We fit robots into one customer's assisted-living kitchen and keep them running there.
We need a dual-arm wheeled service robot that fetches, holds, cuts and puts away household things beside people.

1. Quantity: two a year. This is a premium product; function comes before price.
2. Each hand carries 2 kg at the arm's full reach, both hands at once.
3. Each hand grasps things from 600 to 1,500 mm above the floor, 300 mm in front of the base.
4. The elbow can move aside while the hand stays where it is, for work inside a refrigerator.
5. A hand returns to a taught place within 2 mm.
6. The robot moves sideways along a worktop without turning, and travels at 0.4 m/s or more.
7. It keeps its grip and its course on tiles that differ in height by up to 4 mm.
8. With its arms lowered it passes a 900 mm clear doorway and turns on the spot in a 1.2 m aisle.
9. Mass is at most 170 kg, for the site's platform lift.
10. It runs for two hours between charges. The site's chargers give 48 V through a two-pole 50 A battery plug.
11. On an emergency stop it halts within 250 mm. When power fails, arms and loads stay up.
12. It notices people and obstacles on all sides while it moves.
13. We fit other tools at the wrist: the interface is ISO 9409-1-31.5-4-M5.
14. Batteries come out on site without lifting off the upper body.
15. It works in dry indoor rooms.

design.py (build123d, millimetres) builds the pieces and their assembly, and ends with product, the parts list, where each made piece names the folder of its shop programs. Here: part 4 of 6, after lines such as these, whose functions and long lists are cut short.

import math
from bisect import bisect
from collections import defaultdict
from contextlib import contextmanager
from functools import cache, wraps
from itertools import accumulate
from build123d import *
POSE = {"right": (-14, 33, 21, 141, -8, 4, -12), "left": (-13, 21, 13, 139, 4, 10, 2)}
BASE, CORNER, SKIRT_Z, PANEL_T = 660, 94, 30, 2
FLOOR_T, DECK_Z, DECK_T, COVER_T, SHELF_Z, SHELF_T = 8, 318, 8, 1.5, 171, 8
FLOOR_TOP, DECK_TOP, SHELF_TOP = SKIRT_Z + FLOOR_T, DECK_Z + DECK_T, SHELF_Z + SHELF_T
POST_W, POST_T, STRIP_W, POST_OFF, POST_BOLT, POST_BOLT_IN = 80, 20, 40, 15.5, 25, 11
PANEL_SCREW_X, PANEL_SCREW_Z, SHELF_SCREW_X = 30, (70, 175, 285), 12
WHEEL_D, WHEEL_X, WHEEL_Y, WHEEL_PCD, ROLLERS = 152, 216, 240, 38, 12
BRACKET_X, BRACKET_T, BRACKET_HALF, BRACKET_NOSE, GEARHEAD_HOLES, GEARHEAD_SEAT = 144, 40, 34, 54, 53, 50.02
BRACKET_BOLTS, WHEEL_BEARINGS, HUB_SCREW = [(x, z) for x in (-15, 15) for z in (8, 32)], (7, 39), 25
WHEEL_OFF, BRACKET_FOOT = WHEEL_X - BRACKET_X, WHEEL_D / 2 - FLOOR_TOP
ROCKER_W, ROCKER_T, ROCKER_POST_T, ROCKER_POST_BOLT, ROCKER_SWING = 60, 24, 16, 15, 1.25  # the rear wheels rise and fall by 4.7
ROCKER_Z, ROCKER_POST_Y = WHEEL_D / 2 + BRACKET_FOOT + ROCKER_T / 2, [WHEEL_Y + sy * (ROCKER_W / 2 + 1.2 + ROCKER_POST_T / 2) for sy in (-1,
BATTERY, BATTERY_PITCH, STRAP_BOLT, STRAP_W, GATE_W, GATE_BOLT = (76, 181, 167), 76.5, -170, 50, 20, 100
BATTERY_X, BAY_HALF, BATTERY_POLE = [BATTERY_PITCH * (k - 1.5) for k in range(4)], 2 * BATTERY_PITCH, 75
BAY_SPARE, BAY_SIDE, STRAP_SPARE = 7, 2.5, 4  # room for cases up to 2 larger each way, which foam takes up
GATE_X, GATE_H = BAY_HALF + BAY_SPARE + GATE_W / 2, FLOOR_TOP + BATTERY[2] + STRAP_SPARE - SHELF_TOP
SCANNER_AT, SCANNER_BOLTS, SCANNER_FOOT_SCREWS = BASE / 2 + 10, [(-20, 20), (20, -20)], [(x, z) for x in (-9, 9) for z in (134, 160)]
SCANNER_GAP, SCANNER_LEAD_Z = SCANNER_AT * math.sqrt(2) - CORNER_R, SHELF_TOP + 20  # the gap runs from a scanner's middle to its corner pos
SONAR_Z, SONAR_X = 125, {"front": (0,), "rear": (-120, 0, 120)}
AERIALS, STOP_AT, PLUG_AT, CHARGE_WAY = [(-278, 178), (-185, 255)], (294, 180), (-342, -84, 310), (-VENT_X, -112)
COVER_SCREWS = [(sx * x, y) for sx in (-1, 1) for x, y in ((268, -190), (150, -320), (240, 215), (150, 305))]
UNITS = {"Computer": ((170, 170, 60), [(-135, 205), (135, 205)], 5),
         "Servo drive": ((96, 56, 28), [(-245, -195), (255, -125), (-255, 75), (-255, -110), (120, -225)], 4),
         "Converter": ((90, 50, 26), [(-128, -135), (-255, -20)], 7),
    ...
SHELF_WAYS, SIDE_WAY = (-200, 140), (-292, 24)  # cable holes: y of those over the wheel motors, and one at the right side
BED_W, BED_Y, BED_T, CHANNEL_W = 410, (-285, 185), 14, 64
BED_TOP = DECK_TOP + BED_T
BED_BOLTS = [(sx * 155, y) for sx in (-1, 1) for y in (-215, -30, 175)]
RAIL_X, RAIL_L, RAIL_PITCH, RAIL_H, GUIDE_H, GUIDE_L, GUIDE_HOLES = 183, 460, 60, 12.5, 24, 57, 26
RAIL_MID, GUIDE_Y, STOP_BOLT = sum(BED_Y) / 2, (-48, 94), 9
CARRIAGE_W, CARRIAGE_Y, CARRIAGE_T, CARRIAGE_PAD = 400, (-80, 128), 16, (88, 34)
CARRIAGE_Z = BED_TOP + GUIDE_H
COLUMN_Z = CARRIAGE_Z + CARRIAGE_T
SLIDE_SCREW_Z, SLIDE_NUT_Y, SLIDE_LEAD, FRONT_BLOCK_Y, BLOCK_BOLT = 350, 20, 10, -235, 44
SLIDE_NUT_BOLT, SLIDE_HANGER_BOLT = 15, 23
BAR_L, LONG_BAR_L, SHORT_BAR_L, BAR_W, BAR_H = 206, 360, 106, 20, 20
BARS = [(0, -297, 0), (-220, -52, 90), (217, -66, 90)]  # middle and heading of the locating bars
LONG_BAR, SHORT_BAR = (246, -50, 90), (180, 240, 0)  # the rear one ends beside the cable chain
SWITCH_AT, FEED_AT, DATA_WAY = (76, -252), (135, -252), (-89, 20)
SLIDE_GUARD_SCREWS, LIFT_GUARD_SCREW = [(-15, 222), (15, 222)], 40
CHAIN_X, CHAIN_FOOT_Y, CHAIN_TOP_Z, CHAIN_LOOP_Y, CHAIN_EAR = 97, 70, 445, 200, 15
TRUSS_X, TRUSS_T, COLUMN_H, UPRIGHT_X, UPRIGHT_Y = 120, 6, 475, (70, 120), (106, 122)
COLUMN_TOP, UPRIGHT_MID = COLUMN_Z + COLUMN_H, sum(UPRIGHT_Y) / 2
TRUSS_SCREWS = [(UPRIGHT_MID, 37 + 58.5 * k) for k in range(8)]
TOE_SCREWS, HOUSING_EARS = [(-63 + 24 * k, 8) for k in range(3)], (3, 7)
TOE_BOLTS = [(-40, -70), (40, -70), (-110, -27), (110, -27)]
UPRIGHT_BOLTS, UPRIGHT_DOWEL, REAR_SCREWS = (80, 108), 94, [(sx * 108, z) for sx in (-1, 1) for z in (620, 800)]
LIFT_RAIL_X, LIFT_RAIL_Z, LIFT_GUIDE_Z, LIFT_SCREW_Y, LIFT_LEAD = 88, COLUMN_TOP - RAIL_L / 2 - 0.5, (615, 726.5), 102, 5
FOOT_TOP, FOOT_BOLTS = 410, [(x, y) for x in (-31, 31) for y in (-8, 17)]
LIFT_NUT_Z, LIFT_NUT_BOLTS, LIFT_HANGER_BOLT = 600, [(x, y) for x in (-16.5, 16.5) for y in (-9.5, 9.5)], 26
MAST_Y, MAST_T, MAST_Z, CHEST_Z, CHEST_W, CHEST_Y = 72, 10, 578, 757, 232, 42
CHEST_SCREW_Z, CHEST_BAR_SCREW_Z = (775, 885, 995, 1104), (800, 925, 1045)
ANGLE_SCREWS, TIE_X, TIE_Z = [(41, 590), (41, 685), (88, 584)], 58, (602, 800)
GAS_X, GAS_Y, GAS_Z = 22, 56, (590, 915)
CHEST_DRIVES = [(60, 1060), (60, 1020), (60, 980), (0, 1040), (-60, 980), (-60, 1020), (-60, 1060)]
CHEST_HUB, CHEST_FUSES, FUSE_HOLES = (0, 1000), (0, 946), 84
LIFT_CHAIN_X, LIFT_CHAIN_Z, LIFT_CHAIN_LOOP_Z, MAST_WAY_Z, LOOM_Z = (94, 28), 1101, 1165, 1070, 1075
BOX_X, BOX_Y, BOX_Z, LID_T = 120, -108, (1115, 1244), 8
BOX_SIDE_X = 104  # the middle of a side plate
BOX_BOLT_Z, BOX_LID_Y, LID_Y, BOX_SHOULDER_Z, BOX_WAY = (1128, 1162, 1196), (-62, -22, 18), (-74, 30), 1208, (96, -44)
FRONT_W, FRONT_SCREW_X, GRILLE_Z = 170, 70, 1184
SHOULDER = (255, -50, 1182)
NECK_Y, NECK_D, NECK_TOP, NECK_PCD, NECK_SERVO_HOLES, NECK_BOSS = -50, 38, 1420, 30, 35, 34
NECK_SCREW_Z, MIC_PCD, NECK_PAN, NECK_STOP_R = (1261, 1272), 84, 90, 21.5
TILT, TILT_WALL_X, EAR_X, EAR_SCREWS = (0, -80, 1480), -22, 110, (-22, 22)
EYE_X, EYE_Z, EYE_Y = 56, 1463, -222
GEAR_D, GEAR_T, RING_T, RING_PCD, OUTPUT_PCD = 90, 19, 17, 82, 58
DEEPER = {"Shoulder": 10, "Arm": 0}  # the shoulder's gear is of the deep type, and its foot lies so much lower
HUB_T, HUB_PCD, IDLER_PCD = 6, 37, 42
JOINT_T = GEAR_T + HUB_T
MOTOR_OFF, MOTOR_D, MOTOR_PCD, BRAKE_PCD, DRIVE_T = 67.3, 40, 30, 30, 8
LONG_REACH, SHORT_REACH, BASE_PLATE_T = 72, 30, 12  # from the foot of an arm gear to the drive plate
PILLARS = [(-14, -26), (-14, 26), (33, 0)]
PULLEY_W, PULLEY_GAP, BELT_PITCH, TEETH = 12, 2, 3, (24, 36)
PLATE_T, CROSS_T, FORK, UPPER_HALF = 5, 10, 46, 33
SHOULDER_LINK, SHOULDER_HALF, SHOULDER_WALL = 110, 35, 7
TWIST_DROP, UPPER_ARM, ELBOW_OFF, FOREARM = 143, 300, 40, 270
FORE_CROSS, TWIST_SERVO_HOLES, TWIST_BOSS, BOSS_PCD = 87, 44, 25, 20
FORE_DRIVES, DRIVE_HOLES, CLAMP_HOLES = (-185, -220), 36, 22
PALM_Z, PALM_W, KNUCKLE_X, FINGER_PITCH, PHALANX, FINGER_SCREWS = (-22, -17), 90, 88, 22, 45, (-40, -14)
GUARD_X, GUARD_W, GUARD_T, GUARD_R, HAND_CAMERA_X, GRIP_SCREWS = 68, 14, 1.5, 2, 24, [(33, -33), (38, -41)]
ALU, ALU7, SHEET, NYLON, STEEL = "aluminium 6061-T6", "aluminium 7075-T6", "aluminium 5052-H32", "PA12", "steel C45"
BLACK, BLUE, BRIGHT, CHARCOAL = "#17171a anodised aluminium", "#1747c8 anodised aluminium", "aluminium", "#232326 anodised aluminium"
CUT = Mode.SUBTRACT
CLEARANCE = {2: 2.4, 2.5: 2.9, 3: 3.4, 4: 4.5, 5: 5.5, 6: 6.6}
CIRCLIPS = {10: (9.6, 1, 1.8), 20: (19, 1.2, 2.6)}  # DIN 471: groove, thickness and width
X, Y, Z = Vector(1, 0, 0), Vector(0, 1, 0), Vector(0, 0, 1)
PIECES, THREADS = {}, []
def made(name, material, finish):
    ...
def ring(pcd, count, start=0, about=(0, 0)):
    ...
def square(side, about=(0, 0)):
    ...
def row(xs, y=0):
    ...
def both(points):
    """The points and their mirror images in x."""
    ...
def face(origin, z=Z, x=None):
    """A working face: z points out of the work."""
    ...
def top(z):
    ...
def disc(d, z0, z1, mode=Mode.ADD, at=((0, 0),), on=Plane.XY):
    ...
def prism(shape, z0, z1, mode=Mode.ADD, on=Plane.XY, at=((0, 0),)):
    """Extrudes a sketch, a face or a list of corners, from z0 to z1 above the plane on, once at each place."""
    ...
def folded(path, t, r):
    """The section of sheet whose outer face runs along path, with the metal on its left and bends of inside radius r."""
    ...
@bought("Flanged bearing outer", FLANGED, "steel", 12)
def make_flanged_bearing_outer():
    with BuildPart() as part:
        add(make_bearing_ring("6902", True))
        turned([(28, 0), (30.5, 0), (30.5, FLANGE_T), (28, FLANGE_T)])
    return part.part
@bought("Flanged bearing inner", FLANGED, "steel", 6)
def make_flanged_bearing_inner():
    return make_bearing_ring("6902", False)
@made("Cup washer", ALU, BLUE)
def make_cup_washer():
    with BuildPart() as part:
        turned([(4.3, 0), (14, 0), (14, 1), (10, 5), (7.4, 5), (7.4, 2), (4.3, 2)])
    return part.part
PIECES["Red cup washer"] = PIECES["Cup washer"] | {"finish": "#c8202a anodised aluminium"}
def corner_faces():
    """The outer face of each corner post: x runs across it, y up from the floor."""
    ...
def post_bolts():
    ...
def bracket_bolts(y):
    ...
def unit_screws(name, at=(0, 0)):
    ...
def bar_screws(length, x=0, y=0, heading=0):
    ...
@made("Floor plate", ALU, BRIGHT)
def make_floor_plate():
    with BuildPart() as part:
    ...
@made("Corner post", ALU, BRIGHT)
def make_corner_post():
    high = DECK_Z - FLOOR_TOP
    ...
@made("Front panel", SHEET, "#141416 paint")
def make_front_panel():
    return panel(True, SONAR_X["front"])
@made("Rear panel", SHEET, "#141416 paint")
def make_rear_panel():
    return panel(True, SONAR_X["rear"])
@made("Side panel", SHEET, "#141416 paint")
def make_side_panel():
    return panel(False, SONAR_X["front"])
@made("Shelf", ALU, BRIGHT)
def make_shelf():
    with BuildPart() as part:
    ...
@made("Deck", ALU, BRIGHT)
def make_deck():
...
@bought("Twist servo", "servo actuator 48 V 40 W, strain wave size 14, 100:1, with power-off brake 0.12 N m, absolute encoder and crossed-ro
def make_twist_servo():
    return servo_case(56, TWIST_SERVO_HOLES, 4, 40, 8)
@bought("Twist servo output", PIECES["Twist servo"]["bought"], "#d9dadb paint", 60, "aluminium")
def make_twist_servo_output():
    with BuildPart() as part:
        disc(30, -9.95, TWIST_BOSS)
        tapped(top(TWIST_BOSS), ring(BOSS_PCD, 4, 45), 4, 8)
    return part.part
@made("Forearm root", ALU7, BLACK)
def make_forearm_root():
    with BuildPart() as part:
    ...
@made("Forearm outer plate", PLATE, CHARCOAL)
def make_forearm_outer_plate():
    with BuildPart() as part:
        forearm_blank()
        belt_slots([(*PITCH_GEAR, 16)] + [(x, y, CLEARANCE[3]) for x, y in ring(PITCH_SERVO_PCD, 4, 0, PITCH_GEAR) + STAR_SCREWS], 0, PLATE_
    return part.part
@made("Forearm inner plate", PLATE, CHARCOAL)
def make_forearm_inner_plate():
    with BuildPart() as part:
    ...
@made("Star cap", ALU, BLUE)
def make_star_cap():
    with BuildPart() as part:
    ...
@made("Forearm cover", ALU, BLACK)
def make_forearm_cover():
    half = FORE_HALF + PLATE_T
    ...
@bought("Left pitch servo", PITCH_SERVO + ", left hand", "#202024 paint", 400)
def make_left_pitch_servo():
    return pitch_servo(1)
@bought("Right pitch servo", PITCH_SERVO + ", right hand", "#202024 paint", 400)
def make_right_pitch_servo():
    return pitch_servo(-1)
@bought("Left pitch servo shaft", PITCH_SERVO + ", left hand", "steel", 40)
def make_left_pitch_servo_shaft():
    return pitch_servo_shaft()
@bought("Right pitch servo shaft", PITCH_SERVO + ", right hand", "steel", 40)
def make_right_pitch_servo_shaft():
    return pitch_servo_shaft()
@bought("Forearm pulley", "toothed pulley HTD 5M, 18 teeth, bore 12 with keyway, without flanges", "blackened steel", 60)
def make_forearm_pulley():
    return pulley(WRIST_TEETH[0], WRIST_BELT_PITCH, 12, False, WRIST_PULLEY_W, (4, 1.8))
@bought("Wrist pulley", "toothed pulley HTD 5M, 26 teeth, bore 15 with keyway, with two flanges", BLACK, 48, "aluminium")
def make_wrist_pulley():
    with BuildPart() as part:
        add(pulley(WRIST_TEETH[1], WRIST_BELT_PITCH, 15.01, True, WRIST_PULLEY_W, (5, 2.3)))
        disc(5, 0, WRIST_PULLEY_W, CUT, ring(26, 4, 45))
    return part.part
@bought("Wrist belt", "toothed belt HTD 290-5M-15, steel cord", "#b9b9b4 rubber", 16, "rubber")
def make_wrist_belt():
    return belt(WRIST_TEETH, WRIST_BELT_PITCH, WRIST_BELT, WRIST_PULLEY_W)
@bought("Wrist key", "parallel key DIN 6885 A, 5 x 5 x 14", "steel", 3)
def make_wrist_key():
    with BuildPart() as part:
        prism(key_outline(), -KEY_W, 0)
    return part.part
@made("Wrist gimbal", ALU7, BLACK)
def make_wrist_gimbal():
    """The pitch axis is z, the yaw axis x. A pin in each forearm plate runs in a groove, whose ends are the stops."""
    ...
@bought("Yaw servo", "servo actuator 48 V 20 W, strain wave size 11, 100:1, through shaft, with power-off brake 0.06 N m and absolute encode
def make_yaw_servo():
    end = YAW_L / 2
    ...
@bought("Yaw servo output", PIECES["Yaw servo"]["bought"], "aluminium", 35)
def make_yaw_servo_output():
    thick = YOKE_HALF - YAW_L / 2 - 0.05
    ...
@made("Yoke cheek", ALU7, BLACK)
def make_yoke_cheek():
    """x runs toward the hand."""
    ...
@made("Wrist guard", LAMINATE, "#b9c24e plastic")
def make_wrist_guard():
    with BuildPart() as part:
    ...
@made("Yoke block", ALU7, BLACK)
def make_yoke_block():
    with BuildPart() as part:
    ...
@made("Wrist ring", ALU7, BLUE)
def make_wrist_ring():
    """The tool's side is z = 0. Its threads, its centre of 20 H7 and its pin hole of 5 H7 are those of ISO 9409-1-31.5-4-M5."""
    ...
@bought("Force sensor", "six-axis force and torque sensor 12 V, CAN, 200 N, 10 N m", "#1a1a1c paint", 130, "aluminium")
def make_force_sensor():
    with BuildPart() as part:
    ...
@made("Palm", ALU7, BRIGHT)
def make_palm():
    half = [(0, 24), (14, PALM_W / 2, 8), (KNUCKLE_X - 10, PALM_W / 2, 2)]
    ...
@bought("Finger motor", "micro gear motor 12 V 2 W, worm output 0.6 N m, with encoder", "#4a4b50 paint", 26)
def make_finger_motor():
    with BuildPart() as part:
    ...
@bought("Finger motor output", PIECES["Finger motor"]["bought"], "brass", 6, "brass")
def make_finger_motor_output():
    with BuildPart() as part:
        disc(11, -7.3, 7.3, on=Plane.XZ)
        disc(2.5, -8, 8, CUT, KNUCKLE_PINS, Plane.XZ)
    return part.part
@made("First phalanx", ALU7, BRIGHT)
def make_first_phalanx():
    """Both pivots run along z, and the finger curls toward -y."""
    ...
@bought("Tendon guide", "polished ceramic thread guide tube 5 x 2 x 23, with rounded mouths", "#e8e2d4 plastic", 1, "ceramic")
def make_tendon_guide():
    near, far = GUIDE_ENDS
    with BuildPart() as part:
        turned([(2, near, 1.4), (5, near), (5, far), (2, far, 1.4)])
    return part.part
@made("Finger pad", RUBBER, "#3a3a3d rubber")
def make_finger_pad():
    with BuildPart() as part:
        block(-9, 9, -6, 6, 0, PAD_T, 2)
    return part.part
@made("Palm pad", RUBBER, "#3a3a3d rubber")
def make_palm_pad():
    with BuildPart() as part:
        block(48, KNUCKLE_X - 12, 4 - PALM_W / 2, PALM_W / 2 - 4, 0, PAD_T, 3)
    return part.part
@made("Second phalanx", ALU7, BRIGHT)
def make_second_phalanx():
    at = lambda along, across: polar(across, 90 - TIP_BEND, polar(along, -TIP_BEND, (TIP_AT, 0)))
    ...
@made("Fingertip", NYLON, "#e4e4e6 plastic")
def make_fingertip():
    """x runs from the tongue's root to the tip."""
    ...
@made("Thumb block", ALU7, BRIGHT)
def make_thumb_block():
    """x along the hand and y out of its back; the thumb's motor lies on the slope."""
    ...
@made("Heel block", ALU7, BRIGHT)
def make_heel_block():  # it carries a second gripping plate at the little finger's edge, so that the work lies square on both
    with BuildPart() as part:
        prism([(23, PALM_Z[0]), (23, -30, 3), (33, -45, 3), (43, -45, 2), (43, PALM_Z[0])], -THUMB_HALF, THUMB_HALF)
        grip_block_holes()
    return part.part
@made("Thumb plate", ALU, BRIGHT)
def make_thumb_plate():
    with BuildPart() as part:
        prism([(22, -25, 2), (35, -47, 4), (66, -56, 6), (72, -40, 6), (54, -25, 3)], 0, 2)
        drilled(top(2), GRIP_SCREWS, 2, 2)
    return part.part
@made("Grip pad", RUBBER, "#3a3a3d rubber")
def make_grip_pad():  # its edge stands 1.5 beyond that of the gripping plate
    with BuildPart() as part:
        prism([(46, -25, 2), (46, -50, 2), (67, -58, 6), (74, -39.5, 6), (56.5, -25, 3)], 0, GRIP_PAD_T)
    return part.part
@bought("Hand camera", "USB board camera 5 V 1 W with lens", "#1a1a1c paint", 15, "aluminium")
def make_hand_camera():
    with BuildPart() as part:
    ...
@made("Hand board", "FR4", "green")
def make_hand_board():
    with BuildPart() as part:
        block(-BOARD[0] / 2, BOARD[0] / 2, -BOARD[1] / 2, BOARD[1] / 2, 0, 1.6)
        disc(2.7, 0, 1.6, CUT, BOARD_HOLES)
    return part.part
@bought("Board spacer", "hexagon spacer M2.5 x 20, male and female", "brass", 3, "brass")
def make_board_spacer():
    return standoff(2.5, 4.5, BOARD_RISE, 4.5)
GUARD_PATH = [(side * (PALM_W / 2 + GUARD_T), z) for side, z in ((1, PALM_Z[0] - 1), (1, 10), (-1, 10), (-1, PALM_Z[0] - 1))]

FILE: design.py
@made("Knuckle guard", SHEET, BRIGHT)
def make_knuckle_guard():
    with BuildPart() as part:
        prism(folded(GUARD_PATH, GUARD_T, GUARD_R), -GUARD_W / 2, GUARD_W / 2, on=Plane.YZ)
        disc(CLEARANCE[2], -50, 50, CUT, [(0, sum(PALM_Z) / 2)], Plane.XZ)
    return part.part


# ---------------------------------------------------------------- where each copy stands, and the order of assembly
PLACES, BODIES = defaultdict(list), defaultdict(list)
JOINS, JOINTS, STOPS, COUPLES, DRIVES, TOOLS, SLINGS, CABLES, TYRES = ([] for _ in range(9))
STEPS = [[]]
MIRRORED = [False]  # the right arm is laid out as the left one, and mirrored


def seen(v):
    v = Vector(v)
    return Vector(-v.X, v.Y, v.Z) if MIRRORED[0] else v


def listed(v):
    return [round(c, 5) for c in v]


def sub(plane, origin=(0, 0, 0), z=Z, x=None, turn=0):
    """A plane given in another's coordinates."""
    return Plane(plane.location * face(origin, z, x).location * Rot(0, 0, turn))


def under(plane, z):
    """The face at z that looks the other way."""
    return sub(plane, (0, 0, z), -Z)


def way_of(plane, way):
    return listed(seen(plane.from_local_coords(way) - plane.origin))


def put(name, body, *planes, way=Z, travel=60, flip=None, with_last=False, **how):
    """Places copies of a piece as one step; they come from way, in the first one's coordinates. On the other arm a flat piece is turned over: flip is the sum of its faces' heights."""
    names = []
    for p in planes:
        over = MIRRORED[0] and flip is not None
        PLACES[name].append(Plane(seen(p.origin + p.z_dir * (flip if over else 0)), x_dir=seen(p.x_dir), z_dir=seen(-p.z_dir if over else p.z_dir)).location)
        names.append(f"{name}-{len(PLACES[name])}")
    BODIES[body] += names
    if with_last:
        STEPS[-1][-1]["put"] += names
    else:
        STEPS[-1].append({"put": list(names), **(how or {"from": way_of(planes[0], way), "travel": travel})})
    return names[0]


@contextmanager
def group(name, plane, way=Z, travel=80, path=None):
    """What is put inside is built on the bench, and then fitted as one."""
    STEPS.append([])
    yield
    steps = STEPS.pop()
    move = {"path": [way_of(plane, v) for v in path]} if path else {"from": way_of(plane, way), "travel": travel}
    STEPS[-1] += [{"group": name, "steps": steps}, {"put": ["@" + name], **move}]


def at_each(plane, points, z=0):
    return [sub(plane, (x, y, z)) for x, y in points]


def standard(name, what, finish="stainless steel"):
    PIECES[name] = {"bought": what, "finish": finish}
    return name


def screws(body, plane, points, m, length, kind="Screw", clear=2):
    norm, finish = {"Screw": ("ISO4762", "stainless steel"), "Button screw": ("ISO7380", "blackened steel"), "Countersunk screw": ("ISO10642", "stainless steel"), "Set screw": ("ISO4026", "blackened steel")}[kind]
    return put(standard(f"{kind} M{m}x{length}", f"{norm} M{m}x{length}", finish), body, *at_each(plane, points), travel=length + clear)


def cup_screws(body, plane, points, length=14, washer="Cup washer"):
    put(washer, body, *at_each(plane, points), travel=8)
    screws(body, plane.offset(2), points, 4, length)


def press_pins(d, length, body, planes, host, hardened=False):
    name = standard(f"Pin {d}x{length}", f"ISO2338 {d}x{length}", "steel")
    if hardened:
        PIECES[name] |= {"bought": f"hardened dowel pin ISO 8734 A, {d} m6 x {length}", "material": "steel", "grams": round(0.00617 * d * d * length, 1)}
    put(name, body, *planes, travel=length + 2)
    JOINS.extend([copy, host, "press"] for copy in BODIES[body][-len(planes):])


def bearing(size, plane, housing, housing_body, shaft_body, way=Z):
    """Presses a bearing into its housing, and gives the name of its inner ring."""
    outer = put(standard(f"Bearing {size} outer", f"BEARING {size}", "steel"), housing_body, plane, way=way, travel=90)
    JOINS.append([outer, housing, "press"])
    return put(standard(f"Bearing {size} inner", f"BEARING {size}", "steel"), shaft_body, plane, with_last=True)


def flanged_bearing(plane, plate, plate_body, shaft_body):
    """It goes in from inside the fork, so that its flange takes the thrust."""
    JOINS.append([put("Flanged bearing outer", plate_body, plane, way=-Z, travel=20), plate, "press"])
    return put("Flanged bearing inner", shaft_body, plane, with_last=True)


def fit_circlip(d, body, plane, shaft, way=Z):
    name = f"Circlip {d}"
    PIECES[name] = {"bought": f"external retaining clip DIN 471, {d} x {CIRCLIPS[d][1]:g}", "finish": "blackened steel", "material": "spring steel", "grams": d / 15, "flexible": CIRCLIPS[d][1] <= 1}
    JOINS.append([put(name, body, plane, way=way, travel=16), shaft, "snap"])


def glue_pad(name, body, plane, host, **how):
    JOINS.append([put(name, body, plane, travel=10, **how), host, "glue"])


def hinge(name, on, moves, plane, limits=None, pose=0, axis=Z):
    turn = Vector(*way_of(plane, axis)) * (-1 if MIRRORED[0] else 1)
    JOINTS.append({"name": name, "type": "hinge", "on": on, "moves": moves, "at": listed(seen(plane.origin)), "axis": listed(turn), **({"range": [v - pose for v in limits]} if limits else {})})


def drive(joint, by, rated, peak, speed, brake=False):
    DRIVES.append({"joint": joint, "by": list(by), "rated": rated, "peak": peak, "speed": speed, "brake": brake})

def via(body, plane, *points):
    """A stretch of a cable on one body: points (x, y, z) of the plane, or (x, y, z, heading)."""
    return [(body, seen(plane.from_local_coords(p[:3])), Vector(way_of(plane, p[3])) if len(p) > 3 else None) for p in points]


def back(stretch):
    return [(body, at, way and -way) for body, at, way in stretch[::-1]]


def cable(d, finish, *stretches):
    """Where no heading is given, the cable runs smoothly from the point before to the next."""
    points, through = [p for stretch in stretches for p in stretch], []
    for k, (body, at, way) in enumerate(points):
        legs = [(b[1] - a[1]).normalized() for a, b in zip(points[max(k - 1, 0):k + 1], points[max(k - 1, 0) + 1:k + 2])]
        through.append([body, listed(at), listed((way or sum(legs, Vector())).normalized())])
    CABLES.append({"d": d, "finish": finish, "through": through})


def fit_pulley(name, body, plane, shaft_flat, way=-Z, w=PULLEY_W, screw=6):
    """A pulley whose set screw bears on the flat or the key of its shaft, and ends below the roots of the teeth."""
    copy = put(name, body, plane, way=way, travel=w + 8)
    put(standard(f"Set screw M3x{screw}", f"ISO4026 M3x{screw}", "blackened steel"), body, sub(plane, (shaft_flat + screw, 0, w / 2), X), travel=22)
    return copy


def fit_motor(kind, joint, body, plate):
    """plate is the plane of the motor's face, with its origin on the driven shaft."""
    seat_plane = sub(plate, (MOTOR_OFF, 0, 0))
    case = put(f"{kind} motor", body, seat_plane, travel=110)
    shaft = put(f"{kind} motor rotor", f"{joint} rotor", seat_plane, with_last=True)
    put(f"{kind} motor encoder", body, seat_plane.offset(MOTORS[kind][1]), with_last=True)
    screws(body, under(plate, -DRIVE_T), MOTOR_SCREWS, 3, 14)
    hinge(f"{joint} rotor", body, f"{joint} rotor", seat_plane)
    return case, shaft


def fit_belt(joint, body, plate):
    """With the motor slid inward, the belt is hung round the flanged pulley and slid onto the plain one; the motor is then drawn back and its screws are tightened."""
    level = plate.offset(-DRIVE_T - PULLEY_GAP - PULLEY_W)
    large = fit_pulley("Gear pulley", f"{joint} input", level, 3.3)
    small = fit_pulley("Motor pulley", f"{joint} rotor", sub(level, (MOTOR_OFF, 0, 0)), 2.5)
    COUPLES.append({"follows": f"{joint} rotor", "drive": f"{joint} input", "between": [small, large], "belt": put("Belt", body, level, in_place="wound")})


def fit_drive_side(kind, joint, body, plate, housing):
    """Bearing, brake and motor on a drive plate."""
    inner = bearing("688", plate.offset(-5), housing, body, f"{joint} input")
    put(f"{kind} brake", body, plate, travel=90)
    put(f"{kind} brake disc", f"{joint} input", plate, with_last=True)
    screws(body, under(plate, 3.2 - DRIVE_T), ring(BRAKE_PCD, 2, 90), 3, 10)
    return inner, fit_motor(kind, joint, body, plate)


def fit_carrier(name, body, foot, housing):
    """The carrier that centres a gear and seals its input side."""
    with group(f"{name} {len(PLACES[name]) + 1}", foot, travel=20):
        carrier = put(name, body, foot)
        JOINS.extend([[carrier, housing, "press"], [put("Shaft seal", body, foot.offset(SEAL_Z), travel=12), carrier, "press"]])
        put(standard("O-ring", "ORING 46x1", "black rubber"), body, foot.offset(sum(O_GROOVE[1:]) / 2), travel=6)


def fit_gear(kind, joint, body, link, gear, output, reach, drive_side, sense, ring_angles=None):
    """Shaft, gear, hub and belt. sense says which way the joint turns about the gear's axis."""
    inner, motor_parts = drive_side
    ratio, rated, peak = GEARS[kind]
    shaft = put("Long input shaft" if reach == LONG_REACH else "Short input shaft", f"{joint} input", gear, travel=reach + 30)
    put(f"{kind} gear ring", body, gear, travel=40)
    spline = put(f"{kind} gear output", link, output, with_last=True)
    generator = put(f"{kind} wave generator", f"{joint} input", gear, with_last=True)
    fit_circlip(10, f"{joint} input", gear.offset(GENERATOR_Z[1]), shaft)
    screws(body, gear.offset(ring_top(kind)), ring_screws(ring_angles or RING_ANGLES[kind]), 3, 25 + DEEPER[kind] // 2)
    with group(f"{joint} hub", output, travel=20):
        hub = put("Output hub", link, output.offset(GEAR_T))
        nose = bearing("688", output.offset(JOINT_T - 5), hub, link, f"{joint} input", -Z)
        press_pins(4, 12, link, at_each(output, DOWELS, JOINT_T - 7), hub)
    screws(link, output.offset(JOINT_T - 3.2), ring(OUTPUT_PCD, 12, 15), 3, 8)
    JOINS.extend([shaft, ring_name, "press"] for ring_name in (inner, nose, generator))
    hinge(f"{joint} input", body, f"{joint} input", gear, axis=Z * sense)
    fit_belt(joint, body, gear.offset(-reach))
    COUPLES.append({"follows": f"{joint} input", "drive": joint, "ratio": ratio + 1, "between": [generator, spline], "unit": True})
    drive(joint, motor_parts, rated, peak, 90, True)


def fit_open_joint(kind, joint, body, link, gear, output, sense, host):
    """A joint whose drive plate stands on pillars behind the plate that carries its gear."""
    plate = gear.offset(-LONG_REACH)
    put(f"{kind} pillar", body, *[sub(gear, (x, y, -BASE_PLATE_T - DEEPER[kind]), -Z) for x, y in PILLARS], travel=14)
    JOINS.extend([copy, host, "press"] for copy in BODIES[body][-len(PILLARS):])
    fit_carrier("Plate seal carrier", body, gear.offset(-DEEPER[kind]), host)
    with group(f"{joint} drive plate", plate, -Z, 100):
        drive_side = fit_drive_side(kind, joint, body, plate, put("Drive plate", body, plate))
    cup_screws(body, under(plate, -DRIVE_T), PILLARS, 10)
    fit_gear(kind, joint, body, link, gear, output, LONG_REACH, drive_side, sense)


def fit_idler_plate(name, link, plane, stub, stub_body):
    """A fork's second plate, with its ring and bearing; plane is the plate's outer face, its z pointing into the fork."""
    with group(f"{link} idler", plane, -Z, 20):
        put(name, link, plane, flip=PLATE_T)
        holder = put("Idler ring", link, under(plane, PLATE_T + 7), way=-Z, travel=10)
        cup_screws(link, under(plane, 0), ring(IDLER_PCD, 6))
        JOINS.append([bearing("6804", plane.offset(PLATE_T), holder, link, stub_body), stub, "press"])


def flipped(points):
    """The same points as seen from under their plane."""
    return [(x, -y) for x, y in points]


def board_place(plane):
    """On the right arm a board is turned half round, so that its socket meets the leads as it does on the left."""
    return sub(plane, turn=180 * MIRRORED[0])


def fit_drive_board(body, plane, name="Joint drive", apart=DRIVE_HOLES):
    put(name, body, board_place(plane), travel=20)
    screws(body, plane.offset(4), drive_screws(apart=apart), 3, 10)


def fit_covered_drive(body, plane, m):
    put("Joint drive", body, board_place(plane), travel=20)
    put("Drive cover", body, board_place(plane), travel=20)
    screws(body, plane.offset(DRIVE_COVER_H), drive_screws(), m, 16)


def fit_bush(body, plane, host, d, bore, length):
    name = f"Bush {d:g}x{bore:g}x{length:g}"
    PIECES[name] = {"bought": f"slit snap-in cable bush, {d:g} x {bore:g} x {length:g}", "finish": "black plastic", "material": "TPE", "grams": 2}
    JOINS.append([put(name, body, plane, travel=length + 4), host, "snap"])


def fit_clamp(body, plane, lead, m=3):
    name = f"Sleeve {lead}"
    PIECES[name] = {"bought": f"slit rubber cable sleeve, {lead} x 13 x 16", "finish": "black rubber", "material": "rubber EPDM", "grams": 2}
    foot = put("Loom clamp", body, plane, travel=10)
    sleeve = put(name, body, sub(plane, (0, 0, CLAMP_RISE), X), way=Y, travel=16)
    JOINS.extend([half, sleeve, "clamp"] for half in (foot, put("Loom clamp", body, under(plane, 2 * CLAMP_RISE), way=-Z, travel=10)))
    screws(body, plane.offset(2 * CLAMP_RISE), CLAMP_SCREWS, m, 25)


def fit_unit(name, body, plane, length=10):
    put(name, body, plane, travel=80)
    screws(body, plane.offset(2), unit_screws(name), 4, length)


def fit_in_panel(name, body, plane, t, m=16):
    put(name, body, plane, travel=40)
    put(standard(f"Nut M{m}", "ISO4035 M16x1" if m == 16 else "ISO4032 M6"), body, under(plane, -t), travel=34)


def fit_rail(body, mover, plane, blocks):
    put("Guide rail", body, plane, travel=20)
    screws(body, plane.offset(RAIL_H - 4.5), rail_holes(), 4, 16)
    return [put("Guide block", mover, sub(plane, (0, y, 0)), way=Y, travel=RAIL_L / 2 - y + GUIDE_L) for y in blocks]


WORLD = Plane.XY


def unit_plane(name, k):
    x, y, *heading = UNITS[name][1][k]
    return sub(WORLD, (x, y, SHELF_TOP), turn=sum(heading))


def scanner_planes():
    """The scanners at the front left and rear right corners; y points inward to the corner post."""
    return [sub(WORLD, (s * SCANNER_AT, -s * SCANNER_AT, SHELF_TOP), turn=135 - 90 * s) for s in (1, -1)]


def fit_wheel(sx, sy, body):
    """Bearings, hub, gear motor and wheel on their bracket; at the rear the bracket's foot is on top."""
    name = f"{'front' if sy < 0 else 'rear'} {'left' if sx > 0 else 'right'} wheel"
    axle = face((sx * BRACKET_X, sy * WHEEL_Y, WHEEL_D / 2), X * sx, -Y * sx * sy)
    with group(name, WORLD, -Y if sy < 0 else -Z, 200 if sy < 0 else 20):
        bracket = put("Wheel bracket", body, axle)
        rings = [bearing("6004", axle.offset(WHEEL_BEARINGS[1]), bracket, body, name, -Z)]
        hub = put("Wheel hub", name, axle, travel=60)  # a tube through the empty bore backs the first bearing's inner ring
        put("Bearing spacer", body, axle, way=-Z)
        rings.append(bearing("6004", axle.offset(WHEEL_BEARINGS[0]), bracket, body, name, -Z))  # by a sleeve that bears on both its rings
        put("Thrust ring", body, axle, way=-Z)
        JOINS.extend([hub, ring_name, "press"] for ring_name in rings)
        fit_circlip(20, name, axle.offset(HUB_GROOVE + 0.1), hub, -Z)
        motor_parts = put("Wheel motor", body, axle, way=-Z), put("Wheel motor shaft", name, axle, with_last=True)
        screws(body, under(axle, -8), square(GEARHEAD_HOLES), 5, 20)
        screws(name, sub(axle, (-11, 0, HUB_SCREW), -X), [(0, 0)], 4, 5, "Set screw", 25)
        TYRES.append([name, put("Left-hand wheel" if sx == sy else "Right-hand wheel", name, axle.offset(WHEEL_OFF), travel=40)])
        screws(name, axle.offset(WHEEL_OFF + 2), ring(WHEEL_PCD, 4, 45), 5, 16)
    hinge(name, body, name, axle, axis=Z * sx)
    drive(name, motor_parts, 10, 25, 380, True)
    return bracket


def fit_rocker_post(y):
    post = put("Rocker post", "base", face((0, y, ROCKER_Z), -Y), way=-Z, travel=160)
    screws("base", under(WORLD, SKIRT_Z), both([(ROCKER_POST_BOLT, -y)]), 6, 20)
    screws("base", top(SHELF_TOP), both([(ROCKER_POST_BOLT, y)]), 6, 20)
    return post


def lay_out_wheels():
    for sx in (-1, 1):
        fit_wheel(sx, -1, "base")
    screws("base", under(WORLD, SKIRT_Z), flipped(bracket_bolts(-WHEEL_Y)), 6, 20)
    pivot, posts = face((0, WHEEL_Y, ROCKER_Z), Y), [fit_rocker_post(ROCKER_POST_Y[0])]
    JOINTS.append({"name": "rear axle", "type": "hinge", "on": "base", "moves": "rear axle", "at": listed(pivot.origin), "axis": [0, 1, 0], "range": [-ROCKER_SWING, ROCKER_SWING], "holds_by": "load"})  # only an uneven floor swings it
    with group("rear axle", WORLD, Y, 200):
        rocker = put("Rocker", "rear axle", face(pivot.origin))
        for plane in (pivot.offset(ROCKER_W / 2), under(pivot, -ROCKER_W / 2)):
            JOINS.append([put("Rocker bush", "rear axle", plane, travel=20), rocker, "press"])
        for sx in (-1, 1):
            STOPS.append({"joint": "rear axle", "at": sx * ROCKER_SWING, "between": [fit_wheel(sx, 1, "rear axle"), "Floor plate-1"]})
        screws("rear axle", top(ROCKER_Z + ROCKER_T / 2 - 6.5), bracket_bolts(WHEEL_Y), 6, 30)
    posts.append(fit_rocker_post(ROCKER_POST_Y[1]))
    press_pins(10, 90, "base", [pivot.offset(-45)], posts[0])
    JOINS.append([BODIES["base"][-1], posts[1], "press"])


def lay_out_base():
    put("Floor plate", "base", top(SKIRT_Z))
    posts = [sub(f, (0, FLOOR_TOP, 0)) for f in corner_faces()]
    put("Corner post", "base", *posts, way=Y)
    screws("base", under(WORLD, SKIRT_Z), post_bolts(), 6, 20)
    shelf = put("Shelf", "base", top(SHELF_Z), travel=160)
    for at, d in [((0, y), 50) for y in SHELF_WAYS] + [(SIDE_WAY, 20)]:
        fit_bush("base", sub(WORLD, (*at, SHELF_TOP)), shelf, d, d - 2, SHELF_T)
    for f in corner_faces():
        screws("base", f.offset(-8), row((-SHELF_SCREW_X, SHELF_SCREW_X), SHELF_Z + SHELF_T / 2), 4, 20)
    lay_out_wheels()
    for sy in (-1, 1):
        glue_pad("Side pad", "base", face((0, sy * (BATTERY[1] / 2 + BAY_SIDE), SHELF_Z + SHELF_T / 2), -Y * sy), shelf)
    for k, x in enumerate(BATTERY_X):  # every other one is turned round, so that the links are short
        put("Battery", "base", sub(WORLD, (x, 0, FLOOR_TOP), turn=180 * (k % 2)), way=X * (-1) ** k, travel=500)
    gate = sub(WORLD, (GATE_X, 0, SHELF_TOP))
    with group("battery gate", WORLD, X, 180):
        glue_pad("Gate pad", "base", sub(gate, (-GATE_W / 2, 0, 13), -X), put("Battery gate", "base", gate))
    screws("base", gate.offset(GATE_H - 8), [(0, -GATE_BOLT), (0, GATE_BOLT)], 4, 30)
    with group("battery strap", WORLD, travel=40):
        glue_pad("Strap pad", "base", under(WORLD, SHELF_TOP + GATE_H), put("Battery strap", "base", top(SHELF_TOP)))
    screws("base", top(SHELF_TOP + PANEL_T), [(STRAP_BOLT, 0)], 4, 10)
    screws("base", gate.offset(GATE_H + PANEL_T), [(0, 0)], 4, 10)
    for name, (_, places, _) in UNITS.items():
        for k in range(len(places)):
            fit_unit(name, "base", unit_plane(name, k))
    deck = put("Deck", "base", top(DECK_Z), travel=20)
    fit_bush("base", sub(WORLD, (*DATA_WAY, DECK_TOP)), deck, 40, 38, DECK_T)
    screws("base", top(DECK_TOP), post_bolts(), 6, 20, "Countersunk screw")
    put("Deck cover", "base", top(DECK_TOP), travel=20)
    cover = top(DECK_TOP + COVER_T)
    screws("base", cover, COVER_SCREWS, 3, 8, "Button screw")
    fit_bush("base", sub(cover, (*CHARGE_WAY, 0)), deck, 16, 14, DECK_T + COVER_T)
    fit_in_panel("Stop button", "base", sub(cover, (*STOP_AT, 0)), DECK_T + COVER_T)
    for plane in at_each(cover, AERIALS):
        fit_in_panel("Aerial", "base", plane, DECK_T + COVER_T, 6)
    for name, turn, sonars in (("Front panel", 0, "front"), ("Side panel", 90, "front"), ("Rear panel", 180, "rear"), ("Side panel", 270, "front")):
        plane = sub(sub(WORLD, turn=turn), (0, -BASE / 2, 0))
        with group(f"panel {turn}", plane, -Y, 110):
            put(name, "base", plane)
            for x in SONAR_X[sonars]:
                fit_in_panel("Ultrasonic sensor", "base", sub(plane, (x, 0, SONAR_Z), -Y), PANEL_T)
    for f in corner_faces():
        screws("base", f, both([(PANEL_SCREW_X, z) for z in PANEL_SCREW_Z]), 4, 10, "Button screw")
    for k, plane in enumerate(scanner_planes(), 1):
        fit_bush("base", sub(plane, (POST_OFF, SCANNER_GAP, SCANNER_LEAD_Z - SHELF_TOP), -Y), f"Corner post-{2 * k}", 10, 6, POST_T)
        put("Scanner shelf", "base", plane, way=-Y, travel=20)
        screws("base", sub(plane, (POST_OFF, SCANNER_GAP - 6, -SHELF_TOP), -Y), SCANNER_FOOT_SCREWS, 4, 14)
        put("Laser scanner", "base", plane.offset(6), way=-Y, travel=70)
        put("Scanner cap", "base", plane.offset(6), with_last=True)
        screws("base", under(plane, 0), flipped(SCANNER_BOLTS), 3, 10)
    put("Charging plug", "base", face(PLUG_AT, Z, Y), way=Y)


def lay_out_slide():
    motor_plate = face((0, BED_Y[1], SLIDE_SCREW_Z), -Y, -Z)
    nut_plane, front = face((0, SLIDE_NUT_Y, SLIDE_SCREW_Z), Y, -X), face((0, FRONT_BLOCK_Y, SLIDE_SCREW_Z), Y, -X)
    with group("slide", WORLD, travel=150):
        bed = put("Slide bed", "base", top(DECK_TOP))
        fit_bush("base", sub(WORLD, (*FEED_AT, DECK_TOP + 3)), bed, 20, 18, 3)
        press_pins(4, 12, "base", at_each(top(BED_TOP - 8.5), rail_pins(RAIL_X, RAIL_MID)), bed)
        fit_in_panel("Power switch", "base", sub(WORLD, (*SWITCH_AT, DECK_TOP + 3)), 3)
        for sx in (-1, 1):
            fit_rail("base", "carriage", sub(WORLD, (sx * RAIL_X, RAIL_MID, BED_TOP)), [y - RAIL_MID for y in GUIDE_Y])
            for y, out in zip(BED_Y, (-Y, Y)):
                plane = face((sx * RAIL_X, y, DECK_TOP + BED_T / 2), out, Z.cross(out))
                rear_stop = put("End stop", "base", plane, travel=10)
                screws("base", plane.offset(8), row((-STOP_BOLT, STOP_BOLT)), 4, 16)
        with group("slide motor", motor_plate, path=[(0, 0, -130)]):
            inner = bearing("6000", motor_plate.offset(-8), put("Slide motor plate", "base", motor_plate), "base", "slide input")
            drive("slide", fit_motor("Torso", "slide", "base", motor_plate.offset(-4)), 350, 750, 100, True)
        screws("base", under(motor_plate, -12), [(SLIDE_WING, -BLOCK_BOLT), (SLIDE_WING, BLOCK_BOLT)], 5, 20)
        with group("slide screw", WORLD, path=[(0, -28, 0), (0, 0, 60)]):
            screw, nut = put("Slide screw", "slide input", motor_plate), put("Slide nut", "carriage", nut_plane, with_last=True)
            put("Slide nut hanger", "carriage", nut_plane, travel=200)
            screws("carriage", under(nut_plane, -8), row((-SLIDE_NUT_BOLT, SLIDE_NUT_BOLT)), 4, 20)
        with group("slide bearing", WORLD, path=[(0, -12.5, 0), (0, 0, 60)]):
            front_block = put("Screw bearing block", "base", front)
            nose = bearing("6000", front.offset(-8), front_block, "base", "slide input")
        screws("base", top(BED_TOP + 16), row((-BLOCK_BOLT, BLOCK_BOLT), FRONT_BLOCK_Y - 7), 4, 25)
        put("Bearing cover", "base", under(front, -14), travel=8)
        screws("base", under(front, -16), BLOCK_COVER_SCREWS, 3, 6)
        fit_belt("slide", "base", motor_plate.offset(-4))
    screws("base", top(BED_TOP - 6.5), BED_BOLTS, 6, 16)
    put("Slide guard", "base", top(DECK_TOP))
    screws("base", top(DECK_TOP + 3), SLIDE_GUARD_SCREWS, 3, 10)
    for name, length, (x, y, heading) in [("Locating bar", BAR_L, bar) for bar in BARS] + [("Long locating bar", LONG_BAR_L, LONG_BAR), ("Short locating bar", SHORT_BAR_L, SHORT_BAR)]:
        plane = sub(WORLD, (x, y, DECK_TOP), turn=heading)
        put(name, "base", plane)
        screws("base", plane.offset(BAR_H - 8), bar_screws(length), 5, 20)
    JOINS.extend([screw, ring_name, "press"] for ring_name in (inner, nose))
    aft, forth = CARRIAGE_Y[1] - BED_Y[1], CARRIAGE_Y[0] - FRONT_BLOCK_Y
    JOINTS.append({"name": "slide", "type": "slide", "on": "base", "moves": "carriage", "at": [0, SLIDE_NUT_Y, SLIDE_SCREW_Z], "axis": [0, -1, 0], "range": [aft, forth]})
    STOPS.extend([{"joint": "slide", "at": aft, "between": ["Carriage-1", rear_stop]}, {"joint": "slide", "at": forth, "between": ["Carriage-1", front_block]}])
    hinge("slide input", "base", "slide input", motor_plate)
    COUPLES.append({"follows": "slide input", "drive": "slide", "ratio": -360 / SLIDE_LEAD, "between": [screw, nut], "unit": True})


def truss_face(sx, out=0):
    """The outer face of a truss; x runs backward on the left and forward on the right."""
    return face((sx * (TRUSS_X + TRUSS_T + out), 0, COLUMN_Z), X * sx, Y * sx)


def lay_out_column():
    foot, nut_plane = face((0, LIFT_SCREW_Y, FOOT_TOP), Z, Y), face((0, LIFT_SCREW_Y, LIFT_NUT_Z))
    rear = face((0, UPRIGHT_Y[1], 0), Y, -X)
    with group("column", WORLD, travel=40):
        dowels = both([(UPRIGHT_DOWEL, UPRIGHT_MID)])
        press_pins(4, 12, "carriage", at_each(top(COLUMN_Z - 7), dowels), carriage := put("Carriage", "carriage", top(CARRIAGE_Z)))
        for plane in at_each(top(COLUMN_Z), both([CARRIAGE_PAD])):
            glue_pad("Carriage pad", "carriage", plane, carriage)
        put("Cross bar", "carriage", top(COLUMN_Z), travel=20)
        screws("carriage", top(COLUMN_Z + 11.5), TOE_BOLTS, 4, 20)
        put("Upright", "carriage", face((0, UPRIGHT_Y[1], COLUMN_Z), -Y, X), face((0, UPRIGHT_Y[0], COLUMN_Z), Y, -X), way=Y, travel=20)
        screws("carriage", under(WORLD, CARRIAGE_Z + 8), both(row(UPRIGHT_BOLTS, -UPRIGHT_MID)), 6, 20)
        for k, sx in enumerate((1, -1), 1):
            pins = [(sx * x, z) for x, z in rail_pins(LIFT_RAIL_X, LIFT_RAIL_Z)[2:]]
            press_pins(4, 12, "carriage", at_each(face((0, UPRIGHT_Y[0] + 8.5, 0), -Y, X), pins), f"Upright-{k}")
        for sx in (-1, 1):
            blocks = fit_rail("carriage", "lift", face((sx * LIFT_RAIL_X, UPRIGHT_Y[0], LIFT_RAIL_Z), -Y, X), [z - LIFT_RAIL_Z for z in LIFT_GUIDE_Z])
        with group("lift drive", WORLD, Y, 120):
            foot_copy = put("Lift foot", "carriage", foot)
            inner = bearing("6000", foot.offset(-8), foot_copy, "carriage", "lift input")
            drive("lift", fit_motor("Torso", "lift", "carriage", foot.offset(-4)), 710, 1500, 60, True)  # the gas springs lift 300 N more
            with group("lift screw", WORLD, travel=130):
                screw, nut = put("Lift screw", "lift input", foot), put("Lift nut", "lift", nut_plane, with_last=True)
                put("Lift nut hanger", "lift", nut_plane, travel=280)
                screws("lift", under(nut_plane, -5.5), LIFT_NUT_BOLTS, 4, 20)
            fit_belt("lift", "carriage", foot.offset(-4))
            put("Lift guard", "carriage", foot, way=X, travel=70)
            for sy in (-1, 1):
                screws("carriage", sub(foot, (LIFT_GUARD_SCREW, sy * 26, -6), Y * sy), [(0, 0)], 3, 8, "Button screw")
        screws("carriage", sub(WORLD, (0, LIFT_SCREW_Y, FOOT_TOP)), FOOT_BOLTS, 4, 40)
        with group("top bar", WORLD, travel=20):
            bar = put("Top bar", "carriage", top(COLUMN_TOP))
            press_pins(4, 12, "carriage", at_each(under(WORLD, COLUMN_TOP + 7), flipped(dowels)), bar)
            put("Shim", "carriage", sub(WORLD, (0, LIFT_SCREW_Y, COLUMN_TOP + 8)), way=-Z, travel=12)
            nose = bearing("6000", sub(WORLD, (0, LIFT_SCREW_Y, COLUMN_TOP)), bar, "carriage", "lift input", -Z)
        screws("carriage", top(COLUMN_TOP + 7.5), both(row(UPRIGHT_BOLTS, UPRIGHT_MID)), 6, 20)
        put("Rear plate", "carriage", rear, travel=20)
        screws("carriage", rear.offset(REAR_T), REAR_SCREWS, 4, 14)
        for name, (x, z) in REAR_UNITS.items():
            fit_unit(name, "carriage", sub(rear, (x, z, REAR_T)), 6)
        for sx in (-1, 1):
            put("Truss", "carriage", face((TRUSS_X if sx > 0 else -TRUSS_X - TRUSS_T, 0, COLUMN_Z), X, Y), way=Z * sx, travel=90)
            cup_screws("carriage", truss_face(sx), [(sx * y, z) for k, (y, z) in enumerate(TRUSS_SCREWS) if k not in HOUSING_EARS], 16)
            cup_screws("carriage", truss_face(sx), [(sx * y, z) for y, z in TOE_SCREWS], 16, "Red cup washer")
    screws("carriage", top(COLUMN_Z - 5), both([p for y in GUIDE_Y for p in square(GUIDE_HOLES, (RAIL_X, y))]), 4, 16)
    screws("carriage", top(COLUMN_Z - 5.5), row((-SLIDE_HANGER_BOLT, SLIDE_HANGER_BOLT), SLIDE_NUT_Y + 7), 5, 20)
    for sx in (-1, 1):
        SLINGS.append([put("Slide chain", "base", face((sx * CHAIN_X, CHAIN_LOOP_Y, CHAIN_TOP_Z - CHAIN_R), X, Y), in_place="opened"), "base", "carriage"])
    screws("base", top(BED_TOP + 3), both([(CHAIN_X, CHAIN_FOOT_Y)]), 4, 10, clear=50)
    screws("carriage", rear.offset(3), both([(CHAIN_X, CHAIN_TOP_Z + CHAIN_EAR)]), 4, 10)
    put("Back housing", "carriage", WORLD, way=Y, travel=190)
    for sx in (-1, 1):
        cup_screws("carriage", truss_face(sx, 3), [(sx * TRUSS_SCREWS[k][0], TRUSS_SCREWS[k][1]) for k in HOUSING_EARS], 20)
    JOINS.extend([screw, ring_name, "press"] for ring_name in (inner, nose))
    down, up = FOOT_TOP - LIFT_NUT_Z + 10, COLUMN_TOP - LIFT_GUIDE_Z[1] - GUIDE_L / 2
    JOINTS.append({"name": "lift", "type": "slide", "on": "carriage", "moves": "lift", "at": [0, LIFT_SCREW_Y, LIFT_NUT_Z], "axis": [0, 0, 1], "range": [down, up]})
    STOPS.extend([{"joint": "lift", "at": down, "between": [nut, foot_copy]}, {"joint": "lift", "at": up, "between": [blocks[1], bar]}])
    hinge("lift input", "carriage", "lift input", foot)
    COUPLES.append({"follows": "lift input", "drive": "lift", "ratio": -360 / LIFT_LEAD, "between": [screw, nut], "unit": True})


MAST_FRONT, MAST_REAR = face((0, MAST_Y, 0), -Y, X), face((0, MAST_Y + MAST_T, 0), Y, -X)


def lay_out_chest():
    with group("mast", MAST_FRONT, travel=200):
        put("Mast", "lift", MAST_FRONT.offset(-MAST_T))
        for sx, x in ((1, CHEST_W / 2 - 12), (-1, -CHEST_W / 2)):
            bar = put("Chest bar", "lift", face((x, CHEST_Y, 0), X, Y), way=-X, travel=20)
            fit_bush("lift", face((sx * CHEST_W / 2, (CHEST_Y + MAST_Y) / 2, LOOM_Z), X * sx), bar, 20, 18, 12)
        screws("lift", MAST_REAR, both([(CHEST_W / 2 - 6, z) for z in CHEST_BAR_SCREW_Z]), 4, 20)
        put("Mast angle", "lift", MAST_FRONT, face((0, MAST_Y - 12, 0), Y, -X), travel=40)
        screws("lift", MAST_FRONT.offset(12), both(ANGLE_SCREWS), 4, 20)
        put("Tie rod", "lift", *at_each(MAST_FRONT, both([(TIE_X, TIE_Z[0])])), travel=40)
        screws("lift", MAST_FRONT.offset(22), both([(TIE_X, z) for z in TIE_Z]), 5, 30)
        for plane in at_each(MAST_FRONT, CHEST_DRIVES):
            fit_drive_board("lift", plane)
        fit_drive_board("lift", sub(MAST_FRONT, (*CHEST_HUB, 0)), "USB hub")
        fit_drive_board("lift", sub(MAST_FRONT, (*CHEST_FUSES, 0)), "Fuse board", FUSE_HOLES)
    screws("lift", MAST_FRONT, both([p for z in LIFT_GUIDE_Z for p in square(GUIDE_HOLES, (LIFT_RAIL_X, z))]), 4, 16)
    screws("lift", MAST_FRONT, both([(LIFT_HANGER_BOLT, LIFT_NUT_Z + 10)]), 6, 20)
    for sx in (-1, 1):
        put("Gas spring rod", "carriage", face((sx * GAS_X, GAS_Y, COLUMN_Z)), path=[[0, 0, 11], [0, -60, 0]])
        put("Gas spring", "lift", face((sx * GAS_X, GAS_Y, GAS_Z[0])), with_last=True)
    screws("lift", MAST_FRONT.offset(MAST_Y - GAS_Y + 6), both([(GAS_X, GAS_Z[1])]), 5, 30)
    chest = face((0, CHEST_Y, 0), -Y, X)
    put("Chest plate", "lift", chest, travel=150)
    screws("lift", chest.offset(3), both([(CHEST_W / 2 - 6, z) for z in CHEST_SCREW_Z]), 4, 10, "Button screw")


def arm_frames(side):
    """Each link's frame, for the left arm: in a hanging arm x points outward, y backward and z up."""
    q, frames = POSE[side], [Pos(*SHOULDER)]
    for move in (Rot(-q[0], 0, 0), Rot(0, -q[1], 0), Rot(0, 0, -q[2]), Pos(0, -ELBOW_OFF, -UPPER_ARM) * Rot(-q[3], 0, 0), Pos(0, ELBOW_OFF, 0) * Rot(0, 0, -q[4]), Pos(0, 0, -FOREARM) * Rot(-q[5], 0, 0), Rot(0, -q[6], 0)):
        frames.append(frames[-1] * move)
    return [Plane(f) for f in frames]


AXES = ("shoulder pitch", "shoulder roll", "arm twist", "elbow", "forearm twist", "wrist pitch", "wrist yaw")
LINKS = ("shoulder", "upper fork", "upper arm", "elbow fork", "forearm", "wrist", "hand")
FINGERS = ("index finger", "middle finger", "ring finger", "little finger", "thumb")
PITCH_GEAR_X = -SHOULDER_LINK - JOINT_T


def lay_out_box_side(side):
    f = arm_frames(side)
    gear = sub(f[0], (PITCH_GEAR_X, 0, 0), X, Y)
    with group(f"{side} box side", gear, -X, 200):
        foot = gear.offset(-DEEPER["Shoulder"])
        wall = put("Box side", "lift", foot, flip=-BASE_PLATE_T)
        fit_bush("lift", sub(foot, (*BOX_WAY, 0)), wall, 20, 18, BASE_PLATE_T)
        fit_open_joint("Shoulder", f"{side} {AXES[0]}", "lift", f"{side} {LINKS[0]}", gear, sub(f[1], (PITCH_GEAR_X, 0, 0), X, -Y), -1, wall)
    screws("lift", MAST_REAR, [(-BOX_SIDE_X, z) for z in BOX_BOLT_Z], 5, 20, "Button screw")  # low heads, to clear the chains


def lay_out_box():
    for sx, name in ((-1, "Right lift chain"), (1, "Left lift chain")):
        SLINGS.append([put(name, "carriage", face((sx * sum(LIFT_CHAIN_X) / 2, LIFT_SCREW_Y, LIFT_CHAIN_LOOP_Z), Y * -sx, Z), in_place="opened"), "carriage", "lift"])
    screws("carriage", top(COLUMN_TOP + 17), both([(LIFT_CHAIN_X[0] - CHAIN_EAR, LIFT_SCREW_Y)]), 4, 10)
    screws("lift", MAST_REAR.offset(3), both([(LIFT_CHAIN_X[1] - CHAIN_EAR, LIFT_CHAIN_Z)]), 4, 10)
    put("Box floor", "lift", top(BOX_Z[0] - LID_T), way=-Y, travel=170)
    screws("lift", under(WORLD, BOX_Z[0] - LID_T), flipped(lid_screws()), 4, 16)
    pan = face((0, NECK_Y, BOX_Z[1]), Z, -Y)
    with group("box lid", WORLD, travel=60):
        lid = put("Box lid", "lift", top(BOX_Z[1]))
        fit_bush("lift", sub(WORLD, (0, LID_WAY_Y, BOX_Z[1] + LID_T)), lid, 20, 18, LID_T)
        press_pins(4, 20, "lift", at_each(top(BOX_Z[1]), NECK_STOPS), lid, hardened=True)
        drive("neck pan", (put("Neck servo", "lift", pan, way=-Z), put("Neck servo output", "neck", pan, with_last=True)), 5, 9, 90)
        screws("lift", under(pan, -6), square(NECK_SERVO_HOLES), 3, 12)
        put("Microphone array", "lift", face(pan.origin), way=-Z)
        screws("lift", under(WORLD, BOX_Z[1] - 2), flipped(MIC_SCREWS), 3, 8)
    cup_screws("lift", top(BOX_Z[1] + LID_T), lid_screws(), 16, "Red cup washer")
    with group("box front", WORLD, -Y, 40):
        put("Box front", "lift", WORLD)
        speaker = face((0, BOX_Y, GRILLE_Z), Y, X)
        put("Speaker", "lift", speaker, travel=20)
        put(standard("Tapping screw", "TAPPING 2.9x9.5"), "lift", *at_each(speaker, row([x for x, _ in SPEAKER_SCREWS]), 2), travel=25)
    screws("lift", face((0, BOX_Y - 3, 0), -Y, X), FRONT_SCREWS, 3, 8, "Button screw")
    hinge("neck pan", "lift", "neck", pan, (-NECK_PAN, NECK_PAN))

def lay_out_head():
    tilt = face((TILT_WALL_X, *TILT[1:]), X, Y)
    put("Neck post", "neck", face((0, NECK_Y, NECK_FOOT), Z, -Y), travel=40)
    screws("neck", face((0, NECK_Y - NECK_D / 2, 0), -Y, X), [(0, z) for z in NECK_SCREW_Z], 3, 10)
    with group("tilt bracket", WORLD, travel=20):
        fit_bush("neck", sub(WORLD, (0, NECK_Y, NECK_TOP + TILT_FOOT_T)), put("Neck plate", "neck", top(NECK_TOP)), NECK_WAY, 16, TILT_FOOT_T)
        put("Tilt wall", "neck", tilt, way=Y, travel=20)
        screws("neck", under(WORLD, NECK_TOP), [(TILT_WALL_X + 4, -y) for y in TILT_FOOT_Y], 4, 16)
    screws("neck", top(NECK_TOP + TILT_FOOT_T), ring(NECK_PCD, 4, 45, (0, NECK_Y)), 3, 16)
    drive("neck tilt", (put("Neck servo", "neck", tilt, way=-Z), put("Neck servo output", "head", tilt, with_last=True)), 5, 9, 90)
    screws("neck", under(tilt, -6), square(NECK_SERVO_HOLES), 3, 12)
    fit_drive_board("neck", sub(tilt, (*TILT_DRIVE, 0), -Z))
    with group("camera bar", WORLD, path=[(1, 0, 0), (0, -140, 0)]):
        put("Camera bar", "head", top(TILT[2]))
        put("Tilt arm", "head", tilt.offset(NECK_BOSS), way=Y, travel=40)
        screws("head", under(tilt, NECK_BOSS), row(TILT_ARM_SCREWS), 4, 16)
        put("Camera", "head", *at_each(top(EYE_Z), both([(EYE_X, EYE_Y)])), way=-Z, travel=30)
        screws("head", top(TILT[2] + 4), [(sx * EYE_X, EYE_Y + v) for sx in (-1, 1) for _, v in CAMERA_SCREWS], 3, 12)
        put("Depth sensor", "head", face((0, DEPTH_Y, TILT[2] + 4)), travel=30)
        screws("head", under(WORLD, TILT[2] - 4), row(DEPTH_SCREWS, -DEPTH_Y), 3, 12)
    screws("head", tilt.offset(NECK_BOSS + 6), ring(BOSS_PCD, 4, 45), 3, 12)
    with group("head shell", WORLD, -Y, 260):
        shell = put("Head shell", "head", WORLD)
        JOINS.extend([shell, put(name, "head", WORLD, way=-Y, travel=140), "glue"] for name in ("Visor", "Sensor pane"))
    for sx in (-1, 1):
        ear = face((sx * (EAR_X + EAR_SEAT), *TILT[1:]), X * sx)
        put("Ear ring", "head", ear, travel=10)
        put("Ear", "head", ear, travel=10)
        screws("head", ear.offset(4), row(EAR_SCREWS), 3, 16)
    hinge("neck tilt", "neck", "head", tilt, (-20, 46))  # at 48 degrees down the chin would meet the post
